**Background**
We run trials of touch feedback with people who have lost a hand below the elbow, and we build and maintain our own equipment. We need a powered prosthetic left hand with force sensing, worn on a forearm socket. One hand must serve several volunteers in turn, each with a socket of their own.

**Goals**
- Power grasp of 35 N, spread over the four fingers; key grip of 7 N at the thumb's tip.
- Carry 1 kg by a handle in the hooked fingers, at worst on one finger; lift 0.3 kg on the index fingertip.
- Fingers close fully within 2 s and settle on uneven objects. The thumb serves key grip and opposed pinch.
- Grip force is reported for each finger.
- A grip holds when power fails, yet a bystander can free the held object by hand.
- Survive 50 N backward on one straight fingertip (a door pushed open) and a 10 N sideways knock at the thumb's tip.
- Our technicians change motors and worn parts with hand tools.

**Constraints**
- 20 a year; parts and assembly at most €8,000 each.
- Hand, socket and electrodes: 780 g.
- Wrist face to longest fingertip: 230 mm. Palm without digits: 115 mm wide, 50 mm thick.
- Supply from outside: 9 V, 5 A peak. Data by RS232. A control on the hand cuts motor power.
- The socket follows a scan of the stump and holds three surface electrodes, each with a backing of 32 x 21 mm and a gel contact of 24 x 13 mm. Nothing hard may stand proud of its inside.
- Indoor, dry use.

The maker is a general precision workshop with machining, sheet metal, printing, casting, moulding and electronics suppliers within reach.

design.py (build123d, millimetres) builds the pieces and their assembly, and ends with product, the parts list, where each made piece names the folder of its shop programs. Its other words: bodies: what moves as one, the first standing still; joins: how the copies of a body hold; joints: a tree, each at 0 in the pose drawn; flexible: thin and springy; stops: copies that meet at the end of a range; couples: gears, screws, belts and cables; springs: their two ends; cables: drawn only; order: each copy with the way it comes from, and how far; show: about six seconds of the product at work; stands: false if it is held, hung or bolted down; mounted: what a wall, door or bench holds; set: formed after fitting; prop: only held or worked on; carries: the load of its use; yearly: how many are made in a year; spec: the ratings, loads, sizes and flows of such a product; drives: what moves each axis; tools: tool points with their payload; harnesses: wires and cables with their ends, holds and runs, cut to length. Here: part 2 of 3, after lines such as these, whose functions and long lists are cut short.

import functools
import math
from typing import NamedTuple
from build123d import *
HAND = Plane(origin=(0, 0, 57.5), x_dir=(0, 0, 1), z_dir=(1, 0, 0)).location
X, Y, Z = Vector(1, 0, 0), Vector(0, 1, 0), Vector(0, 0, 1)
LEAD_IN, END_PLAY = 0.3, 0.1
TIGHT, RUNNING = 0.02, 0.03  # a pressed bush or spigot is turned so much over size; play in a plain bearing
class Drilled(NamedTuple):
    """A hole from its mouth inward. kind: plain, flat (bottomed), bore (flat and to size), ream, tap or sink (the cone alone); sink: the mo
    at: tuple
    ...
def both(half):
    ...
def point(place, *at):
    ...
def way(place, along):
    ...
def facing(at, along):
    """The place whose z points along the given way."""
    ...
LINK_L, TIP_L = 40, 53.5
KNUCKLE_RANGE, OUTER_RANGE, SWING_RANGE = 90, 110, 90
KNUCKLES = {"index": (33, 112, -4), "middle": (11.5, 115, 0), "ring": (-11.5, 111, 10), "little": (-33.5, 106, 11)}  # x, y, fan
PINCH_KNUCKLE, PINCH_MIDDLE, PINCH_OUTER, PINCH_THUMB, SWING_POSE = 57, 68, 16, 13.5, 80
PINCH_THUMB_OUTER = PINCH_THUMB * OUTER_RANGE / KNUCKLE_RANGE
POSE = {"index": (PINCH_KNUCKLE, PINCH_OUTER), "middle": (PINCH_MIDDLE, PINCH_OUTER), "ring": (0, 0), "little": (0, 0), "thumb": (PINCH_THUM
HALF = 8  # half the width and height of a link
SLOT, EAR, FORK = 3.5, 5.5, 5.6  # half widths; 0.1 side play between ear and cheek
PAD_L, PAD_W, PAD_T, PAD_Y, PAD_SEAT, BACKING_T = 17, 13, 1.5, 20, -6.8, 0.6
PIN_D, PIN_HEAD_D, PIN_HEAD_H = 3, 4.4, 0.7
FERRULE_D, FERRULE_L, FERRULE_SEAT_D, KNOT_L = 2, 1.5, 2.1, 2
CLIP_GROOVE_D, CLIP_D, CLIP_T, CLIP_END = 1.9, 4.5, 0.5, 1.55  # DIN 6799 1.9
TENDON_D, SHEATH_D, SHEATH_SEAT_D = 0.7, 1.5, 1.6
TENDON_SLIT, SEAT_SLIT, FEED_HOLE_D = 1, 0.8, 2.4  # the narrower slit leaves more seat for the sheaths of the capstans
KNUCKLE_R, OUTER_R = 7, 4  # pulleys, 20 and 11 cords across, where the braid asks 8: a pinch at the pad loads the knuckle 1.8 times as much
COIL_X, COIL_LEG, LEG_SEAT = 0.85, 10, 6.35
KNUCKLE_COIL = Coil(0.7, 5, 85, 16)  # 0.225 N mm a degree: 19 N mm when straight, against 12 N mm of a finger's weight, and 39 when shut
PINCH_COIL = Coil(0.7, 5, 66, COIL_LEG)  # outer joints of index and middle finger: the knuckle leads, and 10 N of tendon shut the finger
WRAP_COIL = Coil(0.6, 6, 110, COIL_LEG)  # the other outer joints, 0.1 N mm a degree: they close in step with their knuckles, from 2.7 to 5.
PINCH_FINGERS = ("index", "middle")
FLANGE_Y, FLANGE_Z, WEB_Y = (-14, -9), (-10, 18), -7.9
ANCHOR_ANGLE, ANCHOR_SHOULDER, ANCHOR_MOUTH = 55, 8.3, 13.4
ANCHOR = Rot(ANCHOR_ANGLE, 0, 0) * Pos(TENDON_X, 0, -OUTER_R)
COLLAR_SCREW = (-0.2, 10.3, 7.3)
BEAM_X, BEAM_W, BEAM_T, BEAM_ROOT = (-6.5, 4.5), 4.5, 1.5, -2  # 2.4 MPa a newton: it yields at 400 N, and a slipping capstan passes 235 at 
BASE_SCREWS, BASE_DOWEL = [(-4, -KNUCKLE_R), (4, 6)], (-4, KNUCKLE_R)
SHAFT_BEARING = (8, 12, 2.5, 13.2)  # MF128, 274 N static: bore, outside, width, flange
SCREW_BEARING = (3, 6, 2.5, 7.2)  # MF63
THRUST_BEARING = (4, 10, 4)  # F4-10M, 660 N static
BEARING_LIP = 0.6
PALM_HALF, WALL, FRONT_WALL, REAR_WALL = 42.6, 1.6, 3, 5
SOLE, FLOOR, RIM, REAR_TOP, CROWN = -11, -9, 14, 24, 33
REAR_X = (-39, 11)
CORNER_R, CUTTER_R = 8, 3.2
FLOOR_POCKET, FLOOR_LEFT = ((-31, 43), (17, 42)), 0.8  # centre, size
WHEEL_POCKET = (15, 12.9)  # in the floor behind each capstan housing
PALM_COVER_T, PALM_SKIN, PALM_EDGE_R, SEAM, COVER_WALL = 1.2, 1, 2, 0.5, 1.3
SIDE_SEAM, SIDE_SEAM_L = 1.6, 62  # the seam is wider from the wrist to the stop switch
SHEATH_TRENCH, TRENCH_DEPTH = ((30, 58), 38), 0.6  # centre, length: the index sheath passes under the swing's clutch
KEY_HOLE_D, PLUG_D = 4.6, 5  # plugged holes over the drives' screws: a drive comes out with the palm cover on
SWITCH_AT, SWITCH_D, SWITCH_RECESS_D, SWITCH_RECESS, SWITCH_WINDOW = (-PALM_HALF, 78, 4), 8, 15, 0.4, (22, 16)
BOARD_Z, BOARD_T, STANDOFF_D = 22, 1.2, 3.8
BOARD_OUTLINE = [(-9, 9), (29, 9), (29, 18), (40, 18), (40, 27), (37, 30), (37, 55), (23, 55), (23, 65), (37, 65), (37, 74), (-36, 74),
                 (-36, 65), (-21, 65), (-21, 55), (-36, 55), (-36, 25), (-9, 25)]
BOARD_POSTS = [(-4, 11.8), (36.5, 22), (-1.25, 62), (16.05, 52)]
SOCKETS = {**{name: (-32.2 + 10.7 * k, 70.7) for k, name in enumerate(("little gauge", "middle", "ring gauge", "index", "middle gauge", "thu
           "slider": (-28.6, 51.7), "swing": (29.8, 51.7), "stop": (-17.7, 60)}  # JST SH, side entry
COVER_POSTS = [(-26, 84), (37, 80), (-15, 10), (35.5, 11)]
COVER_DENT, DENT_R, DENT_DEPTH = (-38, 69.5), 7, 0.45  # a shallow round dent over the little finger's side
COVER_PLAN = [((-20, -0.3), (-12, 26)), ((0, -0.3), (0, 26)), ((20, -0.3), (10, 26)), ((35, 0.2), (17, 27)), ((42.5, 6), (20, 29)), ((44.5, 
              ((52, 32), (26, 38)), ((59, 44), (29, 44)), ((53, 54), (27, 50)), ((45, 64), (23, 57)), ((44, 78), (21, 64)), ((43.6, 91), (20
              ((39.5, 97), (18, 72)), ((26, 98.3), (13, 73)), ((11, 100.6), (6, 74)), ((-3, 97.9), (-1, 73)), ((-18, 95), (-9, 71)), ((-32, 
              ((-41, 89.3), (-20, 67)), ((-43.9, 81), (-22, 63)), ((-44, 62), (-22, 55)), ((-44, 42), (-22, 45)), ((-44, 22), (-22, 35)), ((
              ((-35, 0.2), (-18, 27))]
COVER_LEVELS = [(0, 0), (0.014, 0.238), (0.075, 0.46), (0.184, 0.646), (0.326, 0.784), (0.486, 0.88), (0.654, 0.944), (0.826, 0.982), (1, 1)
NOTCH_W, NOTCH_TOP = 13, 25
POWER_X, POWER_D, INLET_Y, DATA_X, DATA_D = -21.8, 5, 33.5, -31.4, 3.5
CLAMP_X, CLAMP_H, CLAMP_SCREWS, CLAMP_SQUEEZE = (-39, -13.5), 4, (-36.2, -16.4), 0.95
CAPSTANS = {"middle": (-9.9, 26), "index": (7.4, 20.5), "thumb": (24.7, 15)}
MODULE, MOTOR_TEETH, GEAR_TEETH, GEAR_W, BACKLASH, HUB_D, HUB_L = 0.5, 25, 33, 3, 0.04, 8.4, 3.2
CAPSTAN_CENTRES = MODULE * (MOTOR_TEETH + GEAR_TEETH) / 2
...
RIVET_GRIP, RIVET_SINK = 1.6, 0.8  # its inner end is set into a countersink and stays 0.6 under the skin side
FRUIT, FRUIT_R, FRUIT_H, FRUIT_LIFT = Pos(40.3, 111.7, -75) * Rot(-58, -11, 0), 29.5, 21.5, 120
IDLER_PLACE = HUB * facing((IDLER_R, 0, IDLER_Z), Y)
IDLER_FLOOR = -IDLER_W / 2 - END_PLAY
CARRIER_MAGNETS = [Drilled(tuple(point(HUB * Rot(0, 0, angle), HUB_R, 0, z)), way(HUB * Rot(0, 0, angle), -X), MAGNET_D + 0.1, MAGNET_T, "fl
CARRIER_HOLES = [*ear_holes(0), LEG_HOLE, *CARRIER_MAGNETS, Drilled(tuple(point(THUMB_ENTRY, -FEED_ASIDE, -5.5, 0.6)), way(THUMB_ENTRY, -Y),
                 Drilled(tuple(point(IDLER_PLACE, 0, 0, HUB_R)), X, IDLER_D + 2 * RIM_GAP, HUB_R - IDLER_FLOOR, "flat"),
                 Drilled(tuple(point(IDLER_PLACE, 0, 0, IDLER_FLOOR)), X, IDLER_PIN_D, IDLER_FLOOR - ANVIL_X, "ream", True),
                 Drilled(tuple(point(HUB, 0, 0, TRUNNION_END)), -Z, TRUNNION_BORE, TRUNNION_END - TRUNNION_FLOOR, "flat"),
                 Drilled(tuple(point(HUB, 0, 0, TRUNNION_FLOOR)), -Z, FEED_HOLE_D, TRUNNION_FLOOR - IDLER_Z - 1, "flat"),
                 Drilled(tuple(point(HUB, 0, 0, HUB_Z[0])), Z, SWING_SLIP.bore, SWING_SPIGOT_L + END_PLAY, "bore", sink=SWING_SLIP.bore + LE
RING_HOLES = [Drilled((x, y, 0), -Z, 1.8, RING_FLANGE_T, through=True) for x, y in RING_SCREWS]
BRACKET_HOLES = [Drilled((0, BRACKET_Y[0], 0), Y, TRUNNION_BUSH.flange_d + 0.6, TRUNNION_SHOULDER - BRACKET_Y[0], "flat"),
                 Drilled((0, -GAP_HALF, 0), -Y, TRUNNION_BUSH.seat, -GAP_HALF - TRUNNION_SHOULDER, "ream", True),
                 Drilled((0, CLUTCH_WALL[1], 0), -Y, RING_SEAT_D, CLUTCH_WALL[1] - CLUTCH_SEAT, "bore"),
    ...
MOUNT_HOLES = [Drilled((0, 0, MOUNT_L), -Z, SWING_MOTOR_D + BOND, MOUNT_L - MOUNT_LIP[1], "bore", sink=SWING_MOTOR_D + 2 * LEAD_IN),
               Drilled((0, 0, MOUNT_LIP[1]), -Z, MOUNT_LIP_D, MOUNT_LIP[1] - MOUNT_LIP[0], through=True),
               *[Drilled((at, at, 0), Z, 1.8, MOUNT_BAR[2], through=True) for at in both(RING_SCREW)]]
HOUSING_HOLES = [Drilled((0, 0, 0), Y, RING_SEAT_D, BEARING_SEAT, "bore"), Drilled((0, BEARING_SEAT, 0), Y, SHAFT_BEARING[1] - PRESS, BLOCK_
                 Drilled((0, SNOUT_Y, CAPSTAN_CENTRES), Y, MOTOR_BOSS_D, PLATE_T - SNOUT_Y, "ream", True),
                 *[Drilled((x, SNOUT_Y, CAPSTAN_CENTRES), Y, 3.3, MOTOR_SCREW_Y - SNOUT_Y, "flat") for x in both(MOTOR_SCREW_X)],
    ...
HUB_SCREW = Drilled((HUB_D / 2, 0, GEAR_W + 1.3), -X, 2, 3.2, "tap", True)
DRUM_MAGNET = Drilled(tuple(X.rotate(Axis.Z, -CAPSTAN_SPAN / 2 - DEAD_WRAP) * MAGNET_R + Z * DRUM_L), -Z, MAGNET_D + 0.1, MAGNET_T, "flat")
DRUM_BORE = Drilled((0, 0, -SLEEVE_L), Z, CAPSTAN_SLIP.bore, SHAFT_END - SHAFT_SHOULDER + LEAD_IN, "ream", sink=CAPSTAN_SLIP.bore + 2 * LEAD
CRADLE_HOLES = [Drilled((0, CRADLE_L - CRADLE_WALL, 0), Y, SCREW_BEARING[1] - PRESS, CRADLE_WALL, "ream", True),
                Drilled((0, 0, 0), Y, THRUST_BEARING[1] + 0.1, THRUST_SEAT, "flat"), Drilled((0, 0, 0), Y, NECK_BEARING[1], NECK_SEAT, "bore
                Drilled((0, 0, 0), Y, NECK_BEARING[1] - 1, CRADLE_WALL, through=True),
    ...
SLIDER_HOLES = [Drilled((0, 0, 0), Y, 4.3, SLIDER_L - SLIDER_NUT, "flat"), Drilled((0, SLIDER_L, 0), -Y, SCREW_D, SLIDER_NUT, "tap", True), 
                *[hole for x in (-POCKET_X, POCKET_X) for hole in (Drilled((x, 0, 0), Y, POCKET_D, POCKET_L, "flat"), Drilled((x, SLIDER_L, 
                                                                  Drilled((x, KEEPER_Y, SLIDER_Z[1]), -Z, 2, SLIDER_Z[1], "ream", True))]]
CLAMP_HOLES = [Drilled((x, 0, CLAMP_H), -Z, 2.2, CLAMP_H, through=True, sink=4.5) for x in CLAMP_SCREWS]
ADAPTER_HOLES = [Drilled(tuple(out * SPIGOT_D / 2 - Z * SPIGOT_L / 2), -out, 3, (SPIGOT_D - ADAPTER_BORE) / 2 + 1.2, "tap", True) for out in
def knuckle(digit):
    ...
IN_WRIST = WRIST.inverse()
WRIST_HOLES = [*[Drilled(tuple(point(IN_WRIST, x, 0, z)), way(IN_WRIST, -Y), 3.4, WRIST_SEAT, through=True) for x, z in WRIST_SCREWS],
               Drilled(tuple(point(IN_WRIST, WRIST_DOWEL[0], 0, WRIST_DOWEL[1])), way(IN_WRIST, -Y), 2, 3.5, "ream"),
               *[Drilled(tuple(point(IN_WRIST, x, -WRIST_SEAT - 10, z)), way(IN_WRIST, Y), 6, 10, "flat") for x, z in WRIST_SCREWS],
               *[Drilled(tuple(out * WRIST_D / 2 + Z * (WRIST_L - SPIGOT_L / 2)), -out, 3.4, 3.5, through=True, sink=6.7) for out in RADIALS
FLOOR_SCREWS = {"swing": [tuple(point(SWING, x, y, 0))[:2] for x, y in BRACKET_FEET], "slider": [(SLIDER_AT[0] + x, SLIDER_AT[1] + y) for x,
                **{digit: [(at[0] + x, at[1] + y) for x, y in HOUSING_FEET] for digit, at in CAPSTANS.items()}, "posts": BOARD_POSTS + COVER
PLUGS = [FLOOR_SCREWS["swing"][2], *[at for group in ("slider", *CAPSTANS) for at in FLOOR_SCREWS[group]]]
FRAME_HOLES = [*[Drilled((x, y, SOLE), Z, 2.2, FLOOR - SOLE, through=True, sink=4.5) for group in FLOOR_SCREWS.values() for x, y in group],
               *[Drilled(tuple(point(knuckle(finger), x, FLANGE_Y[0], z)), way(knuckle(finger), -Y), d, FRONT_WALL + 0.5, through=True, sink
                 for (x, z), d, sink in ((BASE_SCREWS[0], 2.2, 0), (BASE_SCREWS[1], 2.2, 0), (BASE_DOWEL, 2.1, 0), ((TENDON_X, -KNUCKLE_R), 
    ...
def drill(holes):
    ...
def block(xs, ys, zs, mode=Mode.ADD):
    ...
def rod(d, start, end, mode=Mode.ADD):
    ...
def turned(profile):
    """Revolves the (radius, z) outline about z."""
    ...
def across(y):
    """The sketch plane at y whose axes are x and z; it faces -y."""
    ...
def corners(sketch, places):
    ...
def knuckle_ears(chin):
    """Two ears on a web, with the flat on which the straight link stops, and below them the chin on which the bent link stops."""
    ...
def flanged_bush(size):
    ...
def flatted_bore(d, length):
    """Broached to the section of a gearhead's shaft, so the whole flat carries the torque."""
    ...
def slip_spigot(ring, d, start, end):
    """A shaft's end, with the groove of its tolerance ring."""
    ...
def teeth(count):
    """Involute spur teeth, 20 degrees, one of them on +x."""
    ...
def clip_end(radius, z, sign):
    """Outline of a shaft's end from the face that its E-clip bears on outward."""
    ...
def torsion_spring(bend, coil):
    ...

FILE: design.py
def make_thumb_outer_spring_bent():
    return torsion_spring(PINCH_THUMB_OUTER, WRAP_COIL)


def make_outer_spring():
    return torsion_spring(0, WRAP_COIL)


def make_outer_spring_bent():
    return torsion_spring(PINCH_OUTER, PINCH_COIL)


# ---- Thumb swing
def make_thumb_carrier():
    root, heel = THUMB_REACH + FLANGE_Y[1], (-math.sqrt(HUB_R ** 2 - ANVIL_TOP ** 2), ANVIL_TOP)
    throat = (ANVIL_X + 1.5, ANVIL_TOP)
    with BuildPart() as carrier:
        with BuildSketch(Plane(HUB).offset(HUB_Z[0])) as hub:
            with BuildLine():
                Polyline(heel, throat, (-1.5, ANVIL_X), (root, ANVIL_X), (root, HUB_R), (0, HUB_R))
                RadiusArc((0, HUB_R), heel, -HUB_R)
            make_face()
            fillet(corners(hub, [throat]), CUTTER_R)
        extrude(amount=HUB_Z[1] - HUB_Z[0], dir=Z)
        with Locations(HUB):
            rod(TRUNNION_BUSH.bore - 2 * RUNNING, HUB_Z[1], TRUNNION_END)  # the play also covers a bush that sets off centre
        knuckle_ears(-HALF)
        drill(CARRIER_HOLES)
    return carrier.part


def make_thumb_idler():
    with BuildPart() as idler:
        rod(IDLER_D, *both(IDLER_W / 2))
        with BuildSketch(Plane.XZ):
            with Locations((IDLER_R - TENDON_D / 2, 0)):
                Rectangle(2, DRUM_GROOVE, align=(Align.MIN, Align.CENTER))
        revolve(axis=Axis.Z, mode=Mode.SUBTRACT)
        rod(PIN_D, *both(IDLER_W), Mode.SUBTRACT)
    return idler.part


def make_idler_pin():
    with BuildPart() as pin:
        rod(IDLER_PIN_D + TIGHT, IDLER_FLOOR - IDLER_PIN_L, IDLER_FLOOR)
        chamfer(pin.edges().sort_by(Axis.Z)[0], LEAD_IN)
        rod(PIN_D - RUNNING, IDLER_FLOOR, -IDLER_FLOOR)
        rod(PIN_HEAD_D, -IDLER_FLOOR, PIN_HEAD_H - IDLER_FLOOR)
    return pin.part


def make_sheath_stop():
    with BuildPart() as stop:
        add(flanged_bush(SHEATH_STOP))
        rod(SHEATH_SEAT_D, 0, STOP_SEAT, Mode.SUBTRACT)
    return stop.part


def make_thumb_shaft():
    """The cam of the swing's clutch, the carrier's front journal, and the spigot that turns the carrier."""
    with BuildPart() as shaft:
        slip_spigot(SWING_SLIP, SWING_JOURNAL_D, CAM_Y[1], SWING_SHAFT_END)
        clutch_cam()
    return shaft.part


def make_thumb_bracket():
    with BuildPart() as bracket:
        block(SPINE_X, BRACKET_Y, (FLOOR, SPINE_TOP))
        fillet(bracket.edges().filter_by(Axis.Z).sort_by_distance((SPINE_X[0], BRACKET_Y[0], 0))[0], 3)
        block((SPINE_X[1], ANVIL_X), ANVIL_Y, (FLOOR, ANVIL_TOP))
        for wall, half, top in (((BRACKET_Y[0], -GAP_HALF), GAP_HALF, BRACKET_TOP), (CLUTCH_WALL, RING_FLANGE / 2, RING_FLANGE / 2)):
            block((SPINE_X[1], half), wall, (FLOOR, top))
        fillet([bracket.edges().filter_by(Axis.Z).sort_by_distance((SPINE_X[1], y, ARCH_TOP))[0] for y in (-GAP_HALF, *ANVIL_Y, CLUTCH_WALL[0])], 1.55)
        block((SPINE_X[0], GAP_HALF), ARCH_Y, (FLOOR, ARCH_TOP), Mode.SUBTRACT)  # over the index sheath
        # The carrier's trunnion slides in from the side, and its bush shuts it in
        block((0, GAP_HALF), (BRACKET_Y[0], -GAP_HALF), both(TRUNNION_GATE / 2), Mode.SUBTRACT)
        drill(BRACKET_HOLES)
    return bracket.part


def make_trunnion_bush():
    return flanged_bush(TRUNNION_BUSH)


def make_clutch_bush():
    return flanged_bush(CLUTCH_BUSH)


def make_swing_input():
    """Floats on the gearhead's shaft, between the cam and the gearhead's face."""
    with BuildPart() as disc:
        rod(INPUT_HUB_D, 0, INPUT_HUB_L)
        rod(2 * PRONG_R[1], INPUT_HUB_L, INPUT_L)
        clutch_prongs(INPUT_L)
        flatted_bore(SWING_SHAFT_D, INPUT_L)
    return disc.part


def make_swing_mount():
    """A cup for the gearhead, on two legs that centre it on the clutch ring."""
    with BuildPart() as mount:
        with BuildSketch():
            SlotOverall(*MOUNT_BAR[:2], rotation=45)
        extrude(amount=MOUNT_BAR[2])
        rod(RING_D + RUNNING, 0, MOUNT_LIP[0], Mode.SUBTRACT)
        rod(MOUNT_D, MOUNT_LIP[0], MOUNT_L)
        drill(MOUNT_HOLES)
    return mount.part


# ---- Capstan drive
def make_capstan_housing():
    with BuildPart() as housing:
        block(both(HOUSING_HALF), (0, HOUSING_L), (FOOT, HOUSING_TOP))
        with BuildSketch(across(HOUSING_L)):
            with Locations((0, CAPSTAN_CENTRES)):
                Circle(MOTOR_D / 2 + 0.3)
        extrude(amount=HOUSING_L - PLATE_T, mode=Mode.SUBTRACT)
        with BuildSketch(across(HOUSING_L)):
            Circle(DRUM_D / 2 + 0.3)
            Rectangle(HALL_SLOT, HOUSING_TOP, align=(Align.CENTER, Align.MIN))
        extrude(amount=HOUSING_L - BLOCK_L, mode=Mode.SUBTRACT)
        with BuildSketch(across(PLATE_T)) as plate:
            Rectangle(2 * HOUSING_HALF, CAPSTAN_CENTRES + MOTOR_D / 2, align=(Align.CENTER, Align.MIN))
            fillet(plate.vertices().group_by(Axis.Y)[-1], 6)
        extrude(amount=PLATE_T - SNOUT_Y)
        block(both(HOUSING_HALF), (SNOUT_Y, 0), (0, SNOUT_Z), Mode.SUBTRACT)
        # A slit lets the tendon in from the front
        block(both(HOUSING_HALF), (OUTLET[1] - SEAT_SLIT / 2, HOUSING_L), [OUTLET[2] + z for z in both(SEAT_SLIT / 2)], Mode.SUBTRACT)
        drill(HOUSING_HOLES)
    return housing.part


def make_gear_bush():
    return flanged_bush(GEAR_BUSH)


def hub_gear(count):
    """The set screw only keeps it from sliding off; 0.53 N m press the edge of the flat with 255 MPa."""
    with BuildPart() as gear:
        teeth(count)
        rod(HUB_D, GEAR_W, HUB_END)
        flatted_bore(MOTOR_SHAFT_D, HUB_END)
        drill([HUB_SCREW])
    return gear.part


def make_motor_gear():
    return hub_gear(MOTOR_TEETH)


def make_slider_wheel():
    return hub_gear(WHEEL_TEETH)


def make_screw_pinion():
    with BuildPart() as pinion:
        teeth(PINION_TEETH)
        rod(MOTOR_SHAFT_D, 0, GEAR_W, Mode.SUBTRACT)
    return pinion.part


def clutch_prongs(face):
    """Their ends push the rollers free, then their tongues carry the cam."""
    edge = Y.rotate(Axis.Z, PRONG_ANGLE) * 2 * PRONG_R[1]
    with BuildSketch(Plane.XY.offset(face)) as prongs:
        Circle(PRONG_R[1])
        Circle(PRONG_R[0], mode=Mode.SUBTRACT)
        Polygon((0, 0), (-edge.X, edge.Y), (edge.X, edge.Y), align=None, mode=Mode.INTERSECT)
        with Locations((0, (TONGUE_R + PRONG_R[1] - 0.1) / 2)):
            SlotOverall(PRONG_R[1] - 0.1 - TONGUE_R, TONGUE_W, rotation=90)
        fillet(corners(prongs, [(x, PRONG_R[0]) for x in both(TONGUE_W / 2)]), 0.55)
        mirror(about=Plane.XZ)
    extrude(prongs.sketch, PRONG_L, dir=Z)


def make_clutch_input():
    with BuildPart() as gear:
        teeth(GEAR_TEETH)
        clutch_prongs(GEAR_W)
        rod(PIN_D, 0, GEAR_W, Mode.SUBTRACT)
    return gear.part


def make_clutch_ring():
    with BuildPart() as ring:
        with BuildSketch():
            RectangleRounded(RING_FLANGE, RING_FLANGE, 2)
        extrude(amount=-RING_FLANGE_T)
        rod(RING_D, -RING_L, 0)
        rod(RING_SEAT_D - RUNNING, 0, RING_SPIGOT)
        rod(RING_BORE, -RING_L, RING_SPIGOT, Mode.SUBTRACT)
        drill(RING_HOLES)
    return ring.part


ROLLER_AT = X.rotate(Axis.Z, ROLLER_ANGLE) * (RING_BORE - ROLLER_D) / 2
CROWN_SLOPE = math.radians(ROLLER_ANGLE - WEDGE_ANGLE)
CROWN_R, CROWN_X = ROLLER_AT.Y / math.sin(CROWN_SLOPE) - ROLLER_D / 2, ROLLER_AT.X - ROLLER_AT.Y / math.tan(CROWN_SLOPE)
JOURNAL_D = PIN_D - RUNNING
STRIP_LEG = (ROLLER_AT.Y - ROLLER_D / 2 - STRIP_R - STRIP_T / 2) / math.sin(math.radians(STRIP_SPREAD))


def clutch_cam():
    """Each crown of the cam closes two wedges with the ring, one for either way of turning."""
    with BuildSketch(Plane.XY.offset(CAM_Y[0])) as cam:
        Rectangle(RING_BORE, 2 * CAM_HALF)
        for x in both(CROWN_X):
            with Locations((x, 0)):
                Circle(CROWN_R, mode=Mode.INTERSECT)
    extrude(cam.sketch, CAM_Y[1] - CAM_Y[0])
    for side in (-1, 1):
        with BuildSketch(across(side * CAM_WAIST)) as notch:
            SlotCenterPoint((0, CAM_Y[0]), (0, NOTCH_END), CAM_NOTCH)
        extrude(notch.sketch, -2 * side, mode=Mode.SUBTRACT)


def make_cam_shaft():
    with BuildPart() as shaft:
        turned([(0, SHAFT_SHOULDER), (SHOULDER_D / 2, SHAFT_SHOULDER), (SHOULDER_D / 2, CAM_Y[1]), (JOURNAL_D / 2, CAM_Y[1]), *clip_end(JOURNAL_D / 2, GEAR_Y - 0.05, -1)])
        slip_spigot(CAPSTAN_SLIP, CAPSTAN_SLIP.bore - RUNNING, SHAFT_SHOULDER, SHAFT_END)
        clutch_cam()
    return shaft.part


def make_capstan():
    with BuildPart() as drum:
        rod(SHAFT_BEARING[0], -SLEEVE_L, END_PLAY)  # with end play over its two bearings
        chamfer(drum.edges().sort_by(Axis.Z)[0], 0.2)
        rod(SHOULDER_D, END_PLAY, DRUM_SHOULDER)
        rod(DRUM_D, DRUM_SHOULDER, DRUM_L)
        with BuildSketch(Plane.XZ):
            with Locations((CAPSTAN_R - TENDON_D / 2, DRUM_GROOVE_AT)):
                Rectangle(DRUM_D, DRUM_GROOVE, align=(Align.MIN, Align.CENTER))
        revolve(axis=Axis.Z, mode=Mode.SUBTRACT)
        middle = HOOK_R + (HOOK_W - TENDON_D) / 2 - 0.05
        with BuildSketch(Plane(HOOK).offset(-DRUM_GROOVE / 2)):
            with BuildLine(mode=Mode.PRIVATE):
                bend = CenterArc((0, 0), middle, 0, HOOK_ARC)
            SlotArc(bend, HOOK_W)
            SlotCenterPoint((DRUM_D / 2, 0), (middle, 0), HOOK_W)
        extrude(amount=DRUM_L, dir=Z, mode=Mode.SUBTRACT)
        with BuildSketch(Plane(HOOK_END).offset(-FERRULE_D / 2)):
            RectangleRounded(*HOOK_POCKET, 0.52, align=(Align.CENTER, Align.MIN))
        extrude(amount=DRUM_L, mode=Mode.SUBTRACT)
        drill([DRUM_BORE, DRUM_MAGNET])
    return drum.part


def sleeve(wall, outside, length):
    with BuildPart() as tube:
        rod(outside, 0, length)
        rod(outside - 2 * wall, 0, length, Mode.SUBTRACT)
    return tube.part


def make_clutch_spring():
    with BuildPart() as spring:
        with BuildLine() as half:
            nose = JernArc((-STRIP_R, 0), (0, 1), STRIP_R, STRIP_SPREAD - 90)
            leg = PolarLine(nose @ 1, STRIP_LEG, STRIP_SPREAD)
            belly = JernArc(leg @ 1, leg % 1, STRIP_R, -STRIP_SPREAD - STRIP_TUCK)
            PolarLine(belly @ 1, STRIP_TAIL, -STRIP_TUCK)
        with BuildSketch(Plane.XZ):
            with Locations((-STRIP_R, 0)):
                Rectangle(STRIP_T, STRIP_W)
        sweep(path=half.wire())
        mirror(about=Plane.XZ)
    return spring.part


def make_sheath_adjuster():
    with BuildPart() as adjuster:
        turned([(0.5, -ADJUSTER_L), (1.2, -ADJUSTER_L), (1.5, LEAD_IN - ADJUSTER_L), (1.5, -1), (1.15, -1), (1.15, 0), (ADJUSTER_HEAD_D / 2, 0),
                (ADJUSTER_HEAD_D / 2, ADJUSTER_HEAD), (0.8, ADJUSTER_HEAD), (0.8, 0.4), (0.5, 0.4)])
        Box(2 * ADJUSTER_HEAD_D, ADJUSTER_FLATS, 3 * ADJUSTER_L, mode=Mode.INTERSECT)
        block((0, ADJUSTER_HEAD_D), both(TENDON_SLIT / 2), (-ADJUSTER_L, ADJUSTER_HEAD), Mode.SUBTRACT)
    return adjuster.part


# ---- Slider drive
def make_slider_cradle():
    with BuildPart() as cradle:
        block(CRADLE_X, (0, CRADLE_L), (FOOT, CRADLE_BED))
        block(CRADLE_X, (0, CRADLE_WALL), (FOOT, SLIDER_CENTRES + 5))
        block(CRADLE_X, (CRADLE_L - CRADLE_WALL, CRADLE_L), (FOOT, CRADLE_TOP))
        with BuildSketch(Plane.XY.offset(FOOT)):
            with Locations((sum(CRADLE_X) / 2, CRADLE_L / 2)):
                RectangleRounded(*CRADLE_WINDOW, 5.5)
        extrude(amount=CRADLE_BED - FOOT, mode=Mode.SUBTRACT)
        drill(CRADLE_HOLES)
    return cradle.part


def make_lead_screw():
    with BuildPart() as screw:
        rod(MOTOR_SHAFT_D + TIGHT, WHEEL_Y, COLLAR_Y[0])
        chamfer(screw.edges().sort_by(Axis.Z)[0], LEAD_IN)
        rod(COLLAR_D, *COLLAR_Y)  # the tendons' pull goes through this collar into the thrust bearing
        rod(SCREW_D, COLLAR_Y[1], SCREW_END)  # M4 x 0.7: a lead angle of 3.6 degrees locks itself
        # An E-clip ahead of the front bearing keeps it from backing out
        turned([(0, SCREW_END), (SCREW_BEARING[0] / 2, SCREW_END), *clip_end(SCREW_BEARING[0] / 2, SCREW_CLIP_AT, 1)])
    return screw.part


def make_slider():
    with BuildPart() as slider:
        with BuildSketch(across(SLIDER_L)):
            with Locations((0, sum(SLIDER_Z) / 2)):
                RectangleRounded(2 * SLIDER_HALF, SLIDER_Z[1] - SLIDER_Z[0], 0.5)
        extrude(amount=SLIDER_L)
        for side in (-1, 1):
            block((GUIDE_AT[0] + side * KEEL_W / 2, side * SLIDER_HALF), (0, SLIDER_L), (SLIDER_Z[0], SLIDER_BELLY), Mode.SUBTRACT)
        block([GUIDE_AT[0] + x for x in both(GUIDE_D / 2 + 0.04)], (0, SLIDER_L), (SLIDER_Z[0], GUIDE_SLOT_TOP), Mode.SUBTRACT)
        drill(SLIDER_HOLES)
    return slider.part


def make_plunger():
    with BuildPart() as plunger:
        rod(POCKET_D - 0.1, 0, PLUNGER_HEAD)
        rod(PLUNGER_STEM_D, PLUNGER_HEAD, PLUNGER_L)
        rod(FERRULE_SEAT_D, 0, PLUNGER_SEAT, Mode.SUBTRACT)
        block((-TENDON_SLIT / 2, POCKET_D), both(TENDON_SLIT / 2), (0, PLUNGER_L), Mode.SUBTRACT)
    return plunger.part


def make_slider_spring():
    return sleeve(*SLIDER_SPRING)


# ---- Palm
def plan(place, *at):
    return tuple(point(place, *at, 0))[:2]


def front_line(back):
    """The stepped front of the palm from index to little finger, so far behind the knuckle bases."""
    reach = {"index": (8.5, -9.2), "middle": (8.2, -8.2), "ring": (9.2, -8.2), "little": (9.2, -8.5)}
    return [plan(knuckle(finger), x, FLANGE_Y[0] - back) for finger, ends in reach.items() for x in ends]


def palm_outline():
    front = front_line(0)
    bulge, gap = (PALM_HALF, 21), [plan(SWING, SPINE_X[1] - 1, y) for y in both(GAP_HALF)]
    cheek = (PALM_HALF, gap[1][1] + (PALM_HALF - gap[1][0]) * math.tan(math.radians(SWING_SLANT)))
    with BuildSketch() as outline:
        Polygon((-PALM_HALF, 0), (PALM_HALF, 0), bulge, plan(SWING, GAP_HALF, BRACKET_Y[0] - 3.5), plan(SWING, GAP_HALF, -GAP_HALF), *gap, cheek,
                (PALM_HALF, front[0][1] - 3), *front, (-PALM_HALF, front[-1][1] - 3), align=None)
        fillet(corners(outline, [(x, 0) for x in both(PALM_HALF)] + [bulge]), CORNER_R)
        fillet(corners(outline, [front[1], front[4], front[6]]), CUTTER_R)
        fillet(corners(outline, gap), CUTTER_R)
    return outline.sketch

def make_palm_frame():
    inner, front, outline = PALM_HALF - WALL, front_line(FRONT_WALL), palm_outline()
    room = [(-inner, REAR_WALL), (REAR_X[1], REAR_WALL), (REAR_X[1] + 6, 2), (inner, 2), (inner, 22),
            plan(SWING, 5, BRACKET_Y[0] - 2.4), plan(SWING, 20, BRACKET_Y[0] - 0.5), plan(SWING, 20, GAP_HALF + 1),
            plan(SWING, 10, GAP_HALF + 1), (inner, 66), (inner, front[0][1]), *front[1:-1], (-inner, front[-1][1] - 0.3)]
    with BuildPart() as frame:
        extrude(Pos(0, 0, SOLE) * outline, RIM - SOLE)
        with BuildSketch(Plane.XY.offset(FLOOR)) as pocket:
            Polygon(*room, align=None)
            fillet(corners(pocket, room[2:4]), CORNER_R - WALL)
            fillet(corners(pocket, [room[0], room[10], room[-1], front[2], front[3], front[5]]), CUTTER_R)
        extrude(amount=RIM - FLOOR, mode=Mode.SUBTRACT)
        with BuildSketch(Plane.XY.offset(FLOOR)):
            with Locations(FLOOR_POCKET[0]):
                RectangleRounded(*FLOOR_POCKET[1], 2 * CUTTER_R)
            with Locations(*CAPSTANS.values()):
                RectangleRounded(*WHEEL_POCKET, 2 * CUTTER_R, align=(Align.CENTER, Align.MAX))
        extrude(amount=SOLE + FLOOR_LEFT - FLOOR, mode=Mode.SUBTRACT)
        with BuildSketch(Plane.XY.offset(FLOOR)):
            with Locations(SHEATH_TRENCH[0]):
                SlotOverall(SHEATH_TRENCH[1], 2 * CUTTER_R, rotation=90)
        extrude(amount=-TRENCH_DEPTH, mode=Mode.SUBTRACT)
        with BuildSketch(Plane.XY.offset(RIM)):
            with Locations((REAR_X[0], 0)):
                Rectangle(REAR_X[1] - REAR_X[0], REAR_WALL, align=Align.MIN)
            add(outline, mode=Mode.INTERSECT)
        extrude(amount=REAR_TOP - RIM)
        cable_beds((REAR_WALL / 2, REAR_TOP))
        drill(FRAME_HOLES)
    return frame.part


def cable_beds(at):
    for x, d in ((POWER_X, POWER_D), (DATA_X, DATA_D)):
        with Locations(facing((x, *at), Y)):
            Cylinder(CLAMP_SQUEEZE * d / 2, REAR_WALL + 1, mode=Mode.SUBTRACT)


def make_cable_clamp():
    with BuildPart() as clamp:
        block(CLAMP_X, (-REAR_WALL / 2 - 0.3, REAR_WALL / 2 + 0.3), (0, CLAMP_H))
        fillet(clamp.edges().filter_by(Axis.Z), 2)
        cable_beds((0, 0))
        drill(CLAMP_HOLES)
    return clamp.part


def palm_skin():
    with BuildPart() as skin:
        with BuildSketch(Plane.XY.offset(SOLE - PALM_COVER_T)):
            add(palm_outline())
            offset(amount=PALM_SKIN, kind=Kind.INTERSECTION)
        extrude(amount=RIM - SEAM - SOLE + PALM_COVER_T)
        fillet(skin.edges().group_by(Axis.Z)[0], PALM_EDGE_R)
    return skin.part


def make_palm_cover():
    """A soft tray that wraps the frame up to the seam of the back cover."""
    skin, outline, bottom = palm_skin(), palm_outline(), SOLE - PALM_COVER_T
    with BuildPart() as cover:
        add(skin)
        extrude(Pos(0, 0, SOLE) * outline, RIM - SOLE, mode=Mode.SUBTRACT)
        with Locations(*[knuckle(finger) for finger in KNUCKLES]):
            block(both(HALF + 0.1), (FLANGE_Y[0] - 0.1, 0), (SOLE, RIM), Mode.SUBTRACT)
        with Locations(SWING):
            block((SPINE_X[1] - 1.1, 30), both(GAP_HALF + 0.1), (bottom, RIM), Mode.SUBTRACT)
            for x, y in BRACKET_FEET[:2]:
                block([x + side for side in both(KEY_HOLE_D / 2 - 0.2)], (y, 0), (bottom, SOLE), Mode.SUBTRACT)
            block((0, 12), (BRACKET_Y[0] - 0.5, 0), (BRACKET_TOP - SEAM, RIM), Mode.SUBTRACT)
        with Locations(*FLOOR_SCREWS["swing"][:2], *PLUGS):
            rod(KEY_HOLE_D, bottom, SOLE, Mode.SUBTRACT)
        block(both(WRIST_D / 2 + SEAM), (-2, 0.1), (bottom, RIM), Mode.SUBTRACT)
        block((-PALM_HALF - 2, 0), (-2, SIDE_SEAM_L), (RIM - SIDE_SEAM, RIM), Mode.SUBTRACT)
        with BuildSketch(Plane.YZ.offset(SWITCH_AT[0])):
            with Locations(SWITCH_AT[1:]):
                RectangleRounded(*SWITCH_WINDOW, 4)
        extrude(amount=-2 * PALM_SKIN, mode=Mode.SUBTRACT)
    return cover.part


def make_palm_plug():
    with BuildPart() as plug:
        rod(PLUG_D, 0, PALM_COVER_T)
    return plug.part


@functools.cache
def pillow(wall):
    """The body of the back cover, or with a wall the room under it."""
    rims = [Vector(rim) for rim, _ in COVER_PLAN]
    inward = [Z.cross(rims[(k + 1) % len(rims)] - rims[k - 1]).normalized() for k in range(len(rims))]
    foot = RIM - 0.3 * wall
    with BuildPart() as body:
        for share, height in COVER_LEVELS:
            with BuildSketch(Plane.XY.offset(foot + (CROWN - wall - foot) * height)):
                with BuildLine():
                    Spline(*[(rim + step * wall) * (1 - share) + Vector(crown) * share for rim, step, (_, crown) in zip(rims, inward, COVER_PLAN)], periodic=True)
                make_face()
        loft()
    return body.part


COVER_SEAT = BOARD_Z + 4


def make_back_cover():
    outside, room, middle = pillow(0), pillow(COVER_WALL), pillow(COVER_WALL / 2)
    dent, out = max(outside.find_intersection_points(Axis(COVER_DENT, Z)), key=lambda hit: hit[0].Z)
    with BuildPart() as bosses:
        with Locations(*COVER_POSTS):
            rod(6.4, BOARD_Z, CROWN)
        add(middle, mode=Mode.INTERSECT)
    with BuildPart() as cover:
        add(outside)
        add(room, mode=Mode.SUBTRACT)
        add(bosses.part)
        with Locations(*COVER_POSTS):
            rod(2.4, BOARD_Z, CROWN, Mode.SUBTRACT)
            rod(4.3, COVER_SEAT, CROWN, Mode.SUBTRACT)
        with Locations(dent + out * (DENT_R - DENT_DEPTH)):
            Sphere(DENT_R, rotation=(90, 180, 0), mode=Mode.SUBTRACT)
        for finger in KNUCKLES:  # a pointed notch over each gauge lead
            with BuildSketch(Plane(knuckle(finger) * across(FLANGE_Y[1]).location)) as notch:
                Polygon((-NOTCH_W / 2, RIM - 1), (NOTCH_W / 2, RIM - 1), (NOTCH_W / 2, FLANGE_Z[1]), (0, NOTCH_TOP), (-NOTCH_W / 2, FLANGE_Z[1]), align=None)
                fillet(notch.vertices().sort_by(Axis.Y)[2:], 2)
            extrude(amount=10, mode=Mode.SUBTRACT)
        # Openings for the frame's wrist wall and the cable clamp
        block((REAR_X[0] - 0.3, REAR_X[1] + 0.3), (-2, REAR_WALL + 0.3), (RIM - 1, REAR_TOP + 0.3), Mode.SUBTRACT)
        block(both(WRIST_D / 2), (-2, 0.3), (RIM - 1, REAR_TOP), Mode.SUBTRACT)
        block((CLAMP_X[0] - 0.3, CLAMP_X[1] + 0.3), (-2, REAR_WALL + 0.6), (REAR_TOP, CROWN), Mode.SUBTRACT)
        block((DATA_X - 2.5, POWER_X + 3.2), (-2, REAR_WALL + 2.5), (REAR_TOP, REAR_TOP + 3.2), Mode.SUBTRACT)
    return cover.part


STANDOFF_HOLES = [Drilled((0, 0, 0), Z, 2, 5.6, "tap"), Drilled((0, 0, BOARD_Z - FLOOR), -Z, 2, 5.6, "tap")]


def make_standoff():
    with BuildPart() as post:
        rod(STANDOFF_D, 0, BOARD_Z - FLOOR)
        drill(STANDOFF_HOLES)
    return post.part


# ---- Boards
def board(outline, thickness, holes, d):
    with BuildPart() as card:
        with BuildSketch() as shape:
            Polygon(*outline, align=None)
            fillet(shape.vertices(), 1)
            with Locations(*holes):
                Circle(d / 2, mode=Mode.SUBTRACT)
        extrude(amount=thickness)
    return card.part


class HallBoard(NamedTuple):
    """Seen from the side of its two switches; pads: the middle of its row of four wire holes."""
    xs: tuple
    ys: tuple
    holes: list
    switches: list
    pads: tuple

    def outline(self):
        return [(self.xs[0], self.ys[0]), (self.xs[1], self.ys[0]), (self.xs[1], self.ys[1]), (self.xs[0], self.ys[1])]


CAPSTAN_HALL = HallBoard(both(HOUSING_HALF), (-2, 7.6), HALL_SCREWS,
                         [tuple(-Y.rotate(Axis.Z, -a) * MAGNET_R)[:2] for a in both(CAPSTAN_SPAN / 2 + math.degrees((HALL_LEAD + 0.4) / MAGNET_R))], (0, 0.8))
SLIDER_HALL = HallBoard((-CRADLE_L, 0), (-4.5, 6), [(-y, CRADLE_HALL_Z) for _, y in CRADLE_FEET[:2]],
                        [(-SLIDER_Y - SLIDER_MAGNET[0] + y, SLIDER_MAGNET[1]) for y in (-HALL_LEAD, SLIDER_Y - CRADLE_WALL - SLIDER_SPARE + HALL_LEAD)], (-46, -2.5))
# Each of the swing's switches has its own magnet; the wires are soldered over the bracket's spine, clear of the carrier
SWING_HALL = HallBoard((SPINE_X[0], 9.5), (-0.7, -BRACKET_Y[0]), [(x, -BRACKET_FEET[0][1]) for x, _ in HALL_SCREWS],
                       [(HUB_R * math.cos(math.radians(angle - end)) + lead, z) for (angle, z), end, lead in zip(SWING_MAGNETS, (0, SWING_RANGE), both(SWING_HALL_LEAD))], (-9.3, 1.5))


def socket(name):
    return f"J{list(SOCKETS).index(name) + 1}"


def socket_nets(name):
    if name == "stop":
        return ["RUN", "GND"]
    signals = ("EXCITE", "GAUGE", "RETURN") if "gauge" in name else ("M1", "M2", "GND", "+3V3", "B", "A", "+3V3", "GND", "OPEN", "SHUT")
    return [signal if signal in ("+3V3", "GND", "EXCITE", "RETURN") else f"{name.split()[0].upper()}_{signal}" for signal in signals]


def make_controller():
    with BuildPart() as controller:
        add(board(BOARD_OUTLINE, BOARD_T, BOARD_POSTS, 2.2))
        with Locations((POWER_X, INLET_Y - 4.32)):  # peg of the Molex Micro-Fit 43650 inlet
            rod(3, 0, BOARD_T, Mode.SUBTRACT)
    return controller.part


def make_capstan_hall_board():
    return board(CAPSTAN_HALL.outline(), HALL_T, CAPSTAN_HALL.holes, 1.8)


def make_slider_hall_board():
    return board(SLIDER_HALL.outline(), HALL_T, SLIDER_HALL.holes, 1.8)


def make_swing_hall_board():
    return board(SWING_HALL.outline(), HALL_T, SWING_HALL.holes, 1.8)


# ---- Wrist and socket
def make_wrist_base():
    with BuildPart() as base:
        turned([(0, -10), (WRIST_D / 2, -10), (WRIST_D / 2, WRIST_L), (SPIGOT_D / 2 + LEAD_IN, WRIST_L), (SPIGOT_D / 2, WRIST_L - LEAD_IN),
                (SPIGOT_D / 2, WRIST_FLOOR), (0, WRIST_FLOOR)])
        split(bisect_by=Plane(origin=(0, 0, 0), z_dir=way(IN_WRIST, -Y)))
        drill(WRIST_HOLES)
    return base.part


def make_socket_adapter():
    with BuildPart() as adapter:
        rod(SPIGOT_D - 0.04, -SPIGOT_L, 0)
        chamfer(adapter.edges().sort_by(Axis.Z)[0], 0.5)
        rod(ADAPTER_D, 0, ADAPTER_L)
        with BuildSketch(Plane.XZ):  # grooves key it into the resin
            with Locations(*[(ADAPTER_D / 2, z) for z in ADAPTER_GROOVES]):
                Rectangle(2, 2)
        revolve(axis=Axis.Z, mode=Mode.SUBTRACT)
        rod(ADAPTER_BORE, -SPIGOT_L, ADAPTER_L, Mode.SUBTRACT)
        rod(ADAPTER_HOLLOW, ADAPTER_FLOOR, ADAPTER_L, Mode.SUBTRACT)
        drill(ADAPTER_HOLES)
    return adapter.part


def socket_wall(z):
    (thin, thick), start, end = SOCKET_WALL, SOCKET_ROWS[0][0], SOCKET_ROWS[-1][0]
    return thin + (thick - thin) * (z - start) / (end - start)


def forearm(inside=False):
    with BuildPart() as body:
        for z, x, height, width in SOCKET_ROWS:
            wall = inside * socket_wall(z)
            with BuildSketch(Plane.XY.offset(z)):
                with Locations((x, 0)):
                    Ellipse(height - wall + 0.01, width - wall)
        loft()
    return body.part


def brim_trim(outside):
    """A ribbon that crosses the wall squarely all along the brim."""
    wall = outside.faces().sort_by(SortBy.AREA)[-1]
    rays = [Axis((0, 0, z), X.rotate(Axis.Z, angle)) for angle, z in BRIM[::-1] + [(-angle, z) for angle, z in BRIM[1:-1]]]
    hits = [next((at, out) for at, out in wall.find_intersection_points(ray) if at.dot(ray.direction) > 0) for ray in rays]
    return Face.make_surface_from_curves(*[Spline(*[at + out * by for at, out in hits], periodic=True).edge() for by in (1.5, -SOCKET_WALL[1] - 1.5)])


ELECTRODE_PLACES = [Rot(0, 0, angle) * Pos(r, 0, z) * Rot(0, 0, skew) * Rot(0, lean, 0) * Plane((0, 0, 0), x_dir=Z, z_dir=X).location for z, angle, r, lean, skew in WINDOWS]


def curved_pad(length, width, corner_r, start, end):
    """Follows the floor of a window, between two heights over it."""
    with BuildPart() as pad:
        with BuildSketch(Plane.YZ):
            with Locations((0, -WINDOW_CURVE)):
                Circle(WINDOW_CURVE + end)
                Circle(WINDOW_CURVE + start, mode=Mode.SUBTRACT)
        extrude(amount=length, both=True)
        with BuildSketch():
            RectangleRounded(length, width, corner_r)
        extrude(amount=width, both=True, mode=Mode.INTERSECT)
    return pad.part


def make_socket():
    outside, room = forearm(), split(forearm(inside=True), Plane.XY.offset(WRIST_L + ADAPTER_L + 2))
    trim, wall = brim_trim(outside), socket_wall(RIVET.position.Z)
    cuts = curved_pad(*WINDOW, 8, 0, 5), curved_pad(CONTACT[0] + 0.6, CONTACT[1] + 0.6, 4.3, -5, 1)
    with BuildPart() as socket:
        add(outside)
        add(room, mode=Mode.SUBTRACT)
        split(bisect_by=trim)
        fillet(socket.edges().sort_by(SortBy.LENGTH)[-4:-2], BRIM_SKIN_R)
        fillet(socket.edges().sort_by(SortBy.LENGTH)[-2:], BRIM_OUTER_R)
        fillet(socket.edges().sort_by(Axis.Z)[0], SOCKET_EDGE_R)
        rod(ADAPTER_D + 0.2, WRIST_L, WRIST_L + ADAPTER_L, Mode.SUBTRACT)
        with Locations(*ELECTRODE_PLACES):
            for cut in cuts:
                add(cut, mode=Mode.SUBTRACT)
        with Locations(RIVET):
            rod(RIVET_HEAD[0] + 1, 0, RIVET_HEAD[1], Mode.SUBTRACT)
        drill([Drilled(tuple(point(RIVET, 0, 0, -wall)), way(RIVET, Z), RIVET_D + 0.1, wall, sink=RIVET_D + 2 * (wall - RIVET_GRIP))])
    return socket.part


# ---- Bought parts
def bearing_ring(size, outer):
    bore, outside, width, flange = size
    wall = (outside - bore) / 6
    with BuildPart() as ring:
        rod(outside if outer else bore + 2 * wall, 0, width)
        if outer and flange:
            rod(flange, 0, BEARING_LIP)
        rod(bore + 2 * wall + 0.1 if outer else bore, 0, width, Mode.SUBTRACT)
        if outer:
            for face in (0, width):
                rod(outside - 2 * wall, face - 0.15, face + 0.15, Mode.SUBTRACT)
    return ring.part


def thrust_race(fixed):
    """The housing's washer with the balls, or the shaft's washer."""
    bore, outside, width = THRUST_BEARING
    with BuildPart() as race:
        rod(outside if fixed else outside - 0.2, *((1.2, width) if fixed else (0, 1.2)))
        rod(bore + 0.2 * fixed, 0, width, Mode.SUBTRACT)
    return race.part


def tolerance_ring(size):
    with BuildPart() as ring:
        add(sleeve(size.wave + 2 * TIGHT, size.bore + 2 * TIGHT, size.width))
        block((0, size.bore), both(0.4), (0, size.width), Mode.SUBTRACT)
    return ring.part


def gearmotor(d, lengths, face_screws=True):
    """Gearhead, motor and encoder along z from the mounting face."""
    gearhead, motor, encoder = lengths
    shaft_d = MOTOR_SHAFT_D if face_screws else SWING_SHAFT_D
    with BuildPart() as case:
        rod(d, 0, gearhead)
        rod(d - 0.2, gearhead, gearhead + motor)
        rod(d - 0.6, gearhead + motor, gearhead + motor + encoder)
        if face_screws:
            rod(MOTOR_BOSS_D - 0.02, -1.5, 0)
            drill([Drilled((0, y, 0), Z, 1.6, 4, "flat") for y in both(MOTOR_SCREW_X)])
        rod(shaft_d + 0.06, -2, 8, Mode.SUBTRACT)
    return case.part


def output_shaft(d, length, flat):
    with BuildPart() as shaft:
        rod(d, -length, 7.9)
        chamfer(shaft.edges().sort_by(Axis.Z)[0], 0.2)
        block((d / 2 - FLAT, d), both(d), (-length, flat - length), Mode.SUBTRACT)
    return shaft.part


def hex_socket(flats, top, depth):
    with BuildSketch(Plane.XY.offset(top)) as key:
        RegularPolygon(flats / 2, 6, major_radius=False)
    extrude(key.sketch, -depth, mode=Mode.SUBTRACT)


def cap_screw(d, length):  # ISO 4762
    head, key = {1.6: (3, 1.5), 2: (3.8, 1.5), 3: (5.5, 2.5)}[d]
    with BuildPart() as screw:
        turned([(0, -length), (0.38 * d, -length), (d / 2, 0.12 * d - length), (d / 2, 0), (head / 2, 0), (head / 2, 0.9 * d), (head / 2 - 0.08 * d, d), (0, d)])
        hex_socket(key, d, 0.55 * d)
    return screw.part


def flat_screw(d, length):  # ISO 10642
    with BuildPart() as screw:
        turned([(0, -length), (0.4 * d, -length), (d / 2, 0.1 * d - length), (d / 2, -0.62 * d), (1.12 * d, 0), (0, 0)])
        hex_socket(0.65 * d, 0, 0.44 * d)
    return screw.part


def pan_screw(length):  # ISO 7045 M1.6
    with BuildPart() as screw:
        turned([(0, -length), (0.6, -length), (0.8, 0.2 - length), (0.8, 0), (1.6, 0), (1.6, 1.3), (0, 1.3)])
        fillet(screw.edges().sort_by(Axis.Z)[-1], 0.75)
        for xs, ys in ((0.85, 0.2), (0.2, 0.85)):
            block(both(xs), both(ys), (0.55, 1.3), Mode.SUBTRACT)
    return screw.part


def set_screw(length):  # ISO 4026 M2
    with BuildPart() as screw:
        turned([(0, -length), (0.75, -length), (1, 0.24 - length), (1, 0), (0, 0)])
        hex_socket(0.9, 0, 0.8)
    return screw.part


def make_rivet():
    (head_d, head_h), end = RIVET_HEAD, -RIVET_GRIP - RIVET_SINK
    with BuildPart() as rivet:
        with BuildSketch(Plane.XZ):
            with BuildLine():
                Polyline((0, head_h), (0, end), (RIVET_D / 2 + RIVET_SINK, end), (RIVET_D / 2, -RIVET_GRIP), (RIVET_D / 2, 0), (head_d / 2, 0))
                TangentArc((0, head_h), (head_d / 2, 0), tangent=X)
            make_face()
        revolve(axis=Axis.Z)
    return rivet.part


def dowel(d, length):
    with BuildPart() as pin:
        rod(d, 0, length)
        chamfer(pin.edges().filter_by(GeomType.CIRCLE), 0.1 * d)
    return pin.part


def make_e_clip():
    with BuildPart() as clip:
        with BuildSketch():
            Circle(CLIP_D / 2)
            Circle(CLIP_GROOVE_D / 2, mode=Mode.SUBTRACT)
            Rectangle(CLIP_D, 0.85 * CLIP_GROOVE_D, align=(Align.MIN, Align.CENTER), mode=Mode.SUBTRACT)
        extrude(amount=CLIP_T)
    return clip.part


SWITCH_L = 8


def make_stop_switch():
    panel, body_r = WALL - SWITCH_RECESS, SWITCH_D / 2 - 0.05
    with BuildPart() as switch:
        turned([(0, -1), (4.4, -1), (4.6, -0.6), (6, -0.6), (6.2, 0), (body_r, 0), (body_r, panel), (body_r + 0.4, panel), (body_r, panel + 1.5), (body_r - 0.4, SWITCH_L), (0, SWITCH_L)])
    return switch.part


def make_skin_electrode():
    backing, contact = curved_pad(*ELECTRODE[:2], 6, 0, ELECTRODE[2]), curved_pad(*CONTACT[:2], 4, -CONTACT[2], 0)
    with BuildPart() as electrode:
        add(contact)
        fillet(electrode.faces().sort_by_distance((0, 0, -CONTACT[2]))[0].edges(), CONTACT_EDGE_R)
        add(backing)
        rod(ELECTRODE_STUD[0], 0, ELECTRODE[2] + ELECTRODE_STUD[1])
    return electrode.part


def make_mandarin():
    with BuildPart() as fruit:
        with BuildSketch(Plane.XZ):
            Ellipse(FRUIT_R, FRUIT_H)
            split(bisect_by=Plane.YZ)
        revolve(axis=Axis.Z)
    return fruit.part


# ---- Fitting: where each copy stands, what it moves with, and the step that puts it there
PLACES, BODIES, JOINS, JOINTS, STOPS, COUPLES, SPRINGS, TENDONS, DRIVES = {}, {"palm": []}, [], [], [], [], [], [], []
FRAME = "Palm frame-1"
ON_PIN = Plane(origin=(0, 0, 0), x_dir=Y, z_dir=X).location  # z along a joint's pin
ON_SHAFT = Plane(origin=(0, 0, 0), x_dir=Z, z_dir=Y).location  # z along a drive's shaft, x toward the back of the hand
OVER = Rot(180, 0, 0)


def copy(piece, place, body="palm"):
    PLACES.setdefault(piece, []).append(place)
    name = f"{piece}-{len(PLACES[piece])}"
    BODIES.setdefault(body, []).append(name)
    return name


def step(names, place, source, travel):
    return {"put": [names] if isinstance(names, str) else list(names), "from": way(place, source), "travel": travel}


def screws(piece, place, spots, out, body="palm", travel=12):
    return step([copy(piece, place * facing(spot, out), body) for spot in spots], place, out, travel)


def bearing(kind, place, seat, seat_body, shaft_body, held="press"):
    """Both rings, put into the seat from the place's -z side."""
    rings = [copy(f"{kind} bearing outer", place, seat_body), copy(f"{kind} bearing inner", place, shaft_body)]
    JOINS.append([rings[0], seat, held])
    return step(rings, place, -Z, 14)


def bush(piece, place, seat, body="palm", held="press"):
    name = copy(piece, place, body)
    JOINS.append([name, seat, held])
    return step(name, place, -Z, 10)


def hinge(name, on, moves, place, axis, **more):
    JOINTS.append({"name": name, "type": "hinge", "on": on, "moves": moves, "at": place.position, "axis": way(place, axis), **more})


def magnet(hole, place, holder, body):
    name = copy("Limit magnet", place * facing(hole.at, hole.along), body)
    JOINS.append([name, holder, "glue"])
    return step(name, place, -hole.along, 4)


def adjuster(place, at, out):
    return step(copy("Sheath adjuster", place * facing(Vector(at) + out * ADJUSTER_OUT, out)), place, out, 8)


def on(body, place, at, along):
    return [body, point(place, *at), way(place, Vector(along).normalized())]


def links(digit):
    base = HAND * knuckle(digit)
    link = base * Rot(-POSE[digit][0], 0, 0)
    return base, link, link * Pos(0, LINK_L, 0) * Rot(-POSE[digit][1], 0, 0)


def fit_joint(name, near, far, angle, full, pulley, spring_piece, coil):
    """near and far: (copy, body, place) of the piece with the ears and the one with the cheeks. Gives the steps for the bushes, for the pulley, which goes in
    with the tendon looped round it, and for the pin."""
    (ears, ear_body, ear_place), (cheeks, body, place) = near, far
    axle = place * ON_PIN
    liner = copy("Pulley bush", axle, next(carrier for carrier, names in BODIES.items() if pulley in names))
    JOINS.append([liner, pulley, "press"])
    spring = copy(spring_piece + " bent" * bool(angle), ear_place, ear_body)
    hinge(name, ear_body, body, place, -X, range=[-angle, full - angle])
    STOPS.extend({"joint": name, "at": end, "between": [cheeks, ears]} for end in JOINTS[-1]["range"])
    SPRINGS.append({"copy": spring, "from": [ear_body, point(ear_place, COIL_X, -COIL_LEG, coil.radius())],
                    "to": [body, point(place, coil.far_x(angle), coil.far_leg, coil.radius())]})
    return ([bush("Joint bush", axle * side * Pos(0, 0, -EAR - END_PLAY / 2), ears, ear_body) for side in (Location(), OVER)],
            [{"group": f"{name} pulley", "steps": [{"put": [pulley]}, step(liner, place, X, 8), step(spring, place, -X, 8)]}, step(f"@{name} pulley", ear_place, Y, 20)],
            [step(copy("Joint pin", axle, body), place, -X, 20), step(copy("E-clip", axle * Pos(0, 0, HALF + 0.07), body), place, -Y, 4)])


def fit_digit(digit, root, root_body):
    """Gives the steps that ready its root (a knuckle base, or the thumb's carrier), and those that build the digit on it along its tendon. The pad comes last."""
    base, link, tip = links(digit)
    link_body, tip_body, outer = f"{digit} link", f"{digit} tip", link * Pos(0, LINK_L, 0)
    first, core, soft = copy("First link", link, link_body), copy("Tip core", tip, tip_body), copy("Soft tip", tip, tip_body)
    backing, pad = (copy(piece, link * Pos(0, PAD_Y, PAD_SEAT - down), link_body) for piece, down in (("Pad backing", BACKING_T), ("Link pad", BACKING_T + PAD_T)))
    idler, pulley = copy("Knuckle pulley", link * ON_PIN, f"{digit} pulley"), copy("Outer pulley", tip * ON_PIN, tip_body)
    JOINS.extend([[soft, core, "overmould"], [backing, first, "glue"], [pad, backing, "glue"]])
    knuckle_bushes, knuckle_pulley, knuckle_pin = fit_joint(
        f"{digit} knuckle", (root, root_body, base), (first, link_body, link), POSE[digit][0], KNUCKLE_RANGE,
        idler, {"thumb": "Thumb spring", "middle": "Middle spring"}.get(digit, "Knuckle spring"), KNUCKLE_COIL)
    outer_bushes, outer_pulley, outer_pin = fit_joint(
        f"{digit} outer", (first, link_body, outer), (core, tip_body, tip), POSE[digit][1], OUTER_RANGE,
        pulley, "Thumb outer spring" if digit == "thumb" else "Outer spring", PINCH_COIL if digit in PINCH_FINGERS else WRAP_COIL)
    hinge(f"{digit} pulley", link_body, f"{digit} pulley", link, -X)
    COUPLES.append({"follows": f"{digit} pulley", "drive": f"{digit} outer", "ratio": OUTER_R / KNUCKLE_R, "cable": True})
    # The tendon swings up into the collar's slit and draws its ferrule onto the shoulder; the screw's head shuts it in
    anchor = [step(copy("Tendon ferrule", tip * ANCHOR * facing((0, ANCHOR_SHOULDER, 0), Y), tip_body), tip * ANCHOR, Y, 7), screws("Pan screw M1.6x3", tip, [COLLAR_SCREW], Z, tip_body)]
    return knuckle_bushes + knuckle_pulley, [
        {"group": link_body, "steps": [{"put": [first]}, *outer_bushes]}, step(f"@{link_body}", link, Y, 26), *knuckle_pin, *outer_pulley,
        {"group": tip_body, "steps": [{"put": [core]}, step(soft, tip, Y, 35)]}, step(f"@{tip_body}", tip, Y, 20), *outer_pin,
        *anchor, step(backing, link, -Z, 4), step(pad, link, -Z, 4)]


def fit_finger(finger):
    base = links(finger)[0]
    root, seat = copy("Knuckle base", base), base * Pos(0, FLANGE_Y[0] + BEAM_T, -KNUCKLE_R)
    beam, gauge = copy("Sensor beam", seat * Plane.XZ.location), copy("Strain gauge", seat * ON_SHAFT)
    pin = copy("Dowel 2x6", base * facing((BASE_DOWEL[0], FLANGE_Y[0] + 3.4, BASE_DOWEL[1]), -Y))
    JOINS.extend([[gauge, beam, "glue"], [pin, root, "press"]])
    on_root, on_ears = fit_digit(finger, root, "palm")
    steps = [{"put": [root]}, step(pin, base, -Y, 6), *on_root, *on_ears,
             {"group": f"{finger} sensor", "steps": [{"put": [beam]}, step(gauge, base, Y, 3)]}, step(f"@{finger} sensor", base, -Y, 5)]
    return [{"group": finger, "steps": steps}, step(f"@{finger}", base, Y, 6),
            screws("Cap screw M2x8", base, [(x, FLANGE_Y[0] - FRONT_WALL, z) for x, z in BASE_SCREWS], -Y)]


def fit_hall_board(piece, layout, place, screw="Cap screw M1.6x4"):
    return [step(copy(piece, place), place, -Z, 6), screws(screw, place, [(x, y, 0) for x, y in layout.holes], -Z)]


SWING_HALL_PLACE = SWING * Pos(0, 0, BRACKET_TOP + HALL_T) * OVER
CAPSTAN_HALL_PLACE = across(HOUSING_L + HALL_T).location
SLIDER_HALL_PLACE = Plane(origin=(CRADLE_X[1] + HALL_T, 0, 0), x_dir=-Y, z_dir=-X).location


def fit_rollers(axle, body):
    # The input has 11.7 degrees of lost motion each way on the cam
    middle = sum(CAM_Y) / 2
    rollers = [copy("Clutch roller", axle * Pos(x, y, middle - ROLLER_L / 2), body) for x in both(ROLLER_AT.X) for y in both(ROLLER_AT.Y)]
    nose = middle + STRIP_LEG * math.cos(math.radians(STRIP_SPREAD))
    springs = [copy("Clutch spring", axle * Pos(x, 0, nose) * Rot(0, 90, 0), body) for x in both(CROWN_X + CROWN_R + END_PLAY + STRIP_W / 2)]
    return [step(rollers, axle, -Z, 10), step(springs, axle, -Z, 10)]


def fit_slip(kind, size, axle, end, shaft, hub, body):
    """The tolerance ring springs into its groove, and the shaft is pressed into the hub with it."""
    ring = copy(f"{kind} tolerance ring", axle * Pos(0, 0, size.groove(end)[1] + END_PLAY / 2), body)
    JOINS.extend([[ring, shaft, "press"], [ring, hub, "press"]])
    return [{"group": f"{body} shaft", "steps": [{"put": [shaft]}, step(ring, axle, Z, 12)]}, step(f"@{body} shaft", axle, -Z, 20)]

def fit_thumb():
    """Gives the steps that fit the swing unit, and those that hang the thumb on it."""
    unit, base, body = HAND * SWING, links("thumb")[0], "thumb carrier"
    still, axle, face = unit * ON_SHAFT, unit * Rot(0, SWING_POSE, 0) * ON_SHAFT, Pos(0, 0, MOUNT_Y + MOUNT_LIP[1])
    cam = axle * Pos(0, 0, CLUTCH_WALL[1]) * OVER
    bracket, ring, mount = copy("Thumb bracket", unit), copy("Clutch ring", still * Pos(0, 0, CLUTCH_WALL[1]) * OVER), copy("Swing mount", still * Pos(0, 0, MOUNT_Y))
    carrier, shaft, driver = copy("Thumb carrier", base, body), copy("Thumb shaft", cam, body), copy("Swing input", cam * Pos(0, 0, GEAR_Y + GEAR_W - INPUT_L), body)
    stop = copy("Sheath stop", base * HUB * Pos(0, 0, STOP_AT) * OVER, body)
    idler, pin = copy("Thumb idler", base * IDLER_PLACE, "thumb idler"), copy("Idler pin", base * IDLER_PLACE, body)
    motor = [copy("Swing gearmotor", still * face), copy("Swing gearmotor shaft", axle * face, body)]
    JOINS.extend([[motor[0], mount, "glue"], [stop, carrier, "glue"], [pin, carrier, "press"]])
    hinge("thumb swing", "palm", body, unit, Y, range=[-SWING_POSE, SWING_RANGE - SWING_POSE])
    STOPS.extend({"joint": "thumb swing", "at": end, "between": [carrier, bracket]} for end in JOINTS[-1]["range"])
    hinge("thumb idler", body, "thumb idler", base * IDLER_PLACE, Z)
    # In free air the springs share the tendon's stroke evenly
    COUPLES.extend([{"follows": "thumb outer", "drive": "thumb knuckle", "ratio": OUTER_RANGE / KNUCKLE_RANGE, "cable": True},
                    {"follows": "thumb idler", "drive": "thumb knuckle", "ratio": math.degrees(STROKE / IDLER_R) / KNUCKLE_RANGE, "cable": True}])
    # 0.9 mN m x 256 x 0.6 give 0.14 N m; the gearhead bears 0.1, and 0.2 for a moment. It only places the thumb: grasps (0.25 N m) end in the clutch.
    DRIVES.append({"joint": "thumb swing", "by": motor, "rated": 0.1, "peak": 0.2, "speed": 90, "brake": True})
    on_root, on_ears = fit_digit("thumb", carrier, body)
    # The tendon is fed through trunnion and web, in sight through the idler's empty pocket
    steps = [{"put": [bracket]},
             {"group": "thumb", "steps": [{"put": [carrier]}, *[magnet(hole, base, carrier, body) for hole in CARRIER_MAGNETS], step(stop, base, Z, 8),
                                          step(idler, base, -X, 12), step(pin, base, -X, 16), *on_root]}, step("@thumb", unit, X, 24),
             bush("Trunnion bush", still * Pos(0, 0, -TRUNNION_END), bracket, held="glue"), *fit_slip("Swing", SWING_SLIP, cam, SWING_SHAFT_END, shaft, carrier, body),
             bush("Clutch bush", still * Pos(0, 0, CLUTCH_SEAT + CLUTCH_BUSH.flange_t) * OVER, bracket), step(ring, unit, Y, 10),
             screws("Cap screw M1.6x6", still, [(at, -at, MOUNT_Y) for at in both(RING_SCREW)], Z), *fit_rollers(cam, body), step(driver, unit, Y, 10),
             {"group": "swing motor", "steps": [{"put": [mount]}, step(motor, unit, Y, 12)]},
             step("@swing motor", unit, Y, 10), screws("Cap screw M1.6x12", still, [(at, at, MOUNT_Y + MOUNT_BAR[2]) for at in both(RING_SCREW)], Z, travel=14),
             *fit_hall_board("Swing Hall board", SWING_HALL, HAND * SWING_HALL_PLACE)]
    return [{"group": "swing", "steps": steps}, step("@swing", HAND, Z, 50), floor_screws("swing")], on_ears


def floor_screws(group):
    return screws("Flat screw M2x5", HAND, [(x, y, SOLE) for x, y in FLOOR_SCREWS[group]], -Z)
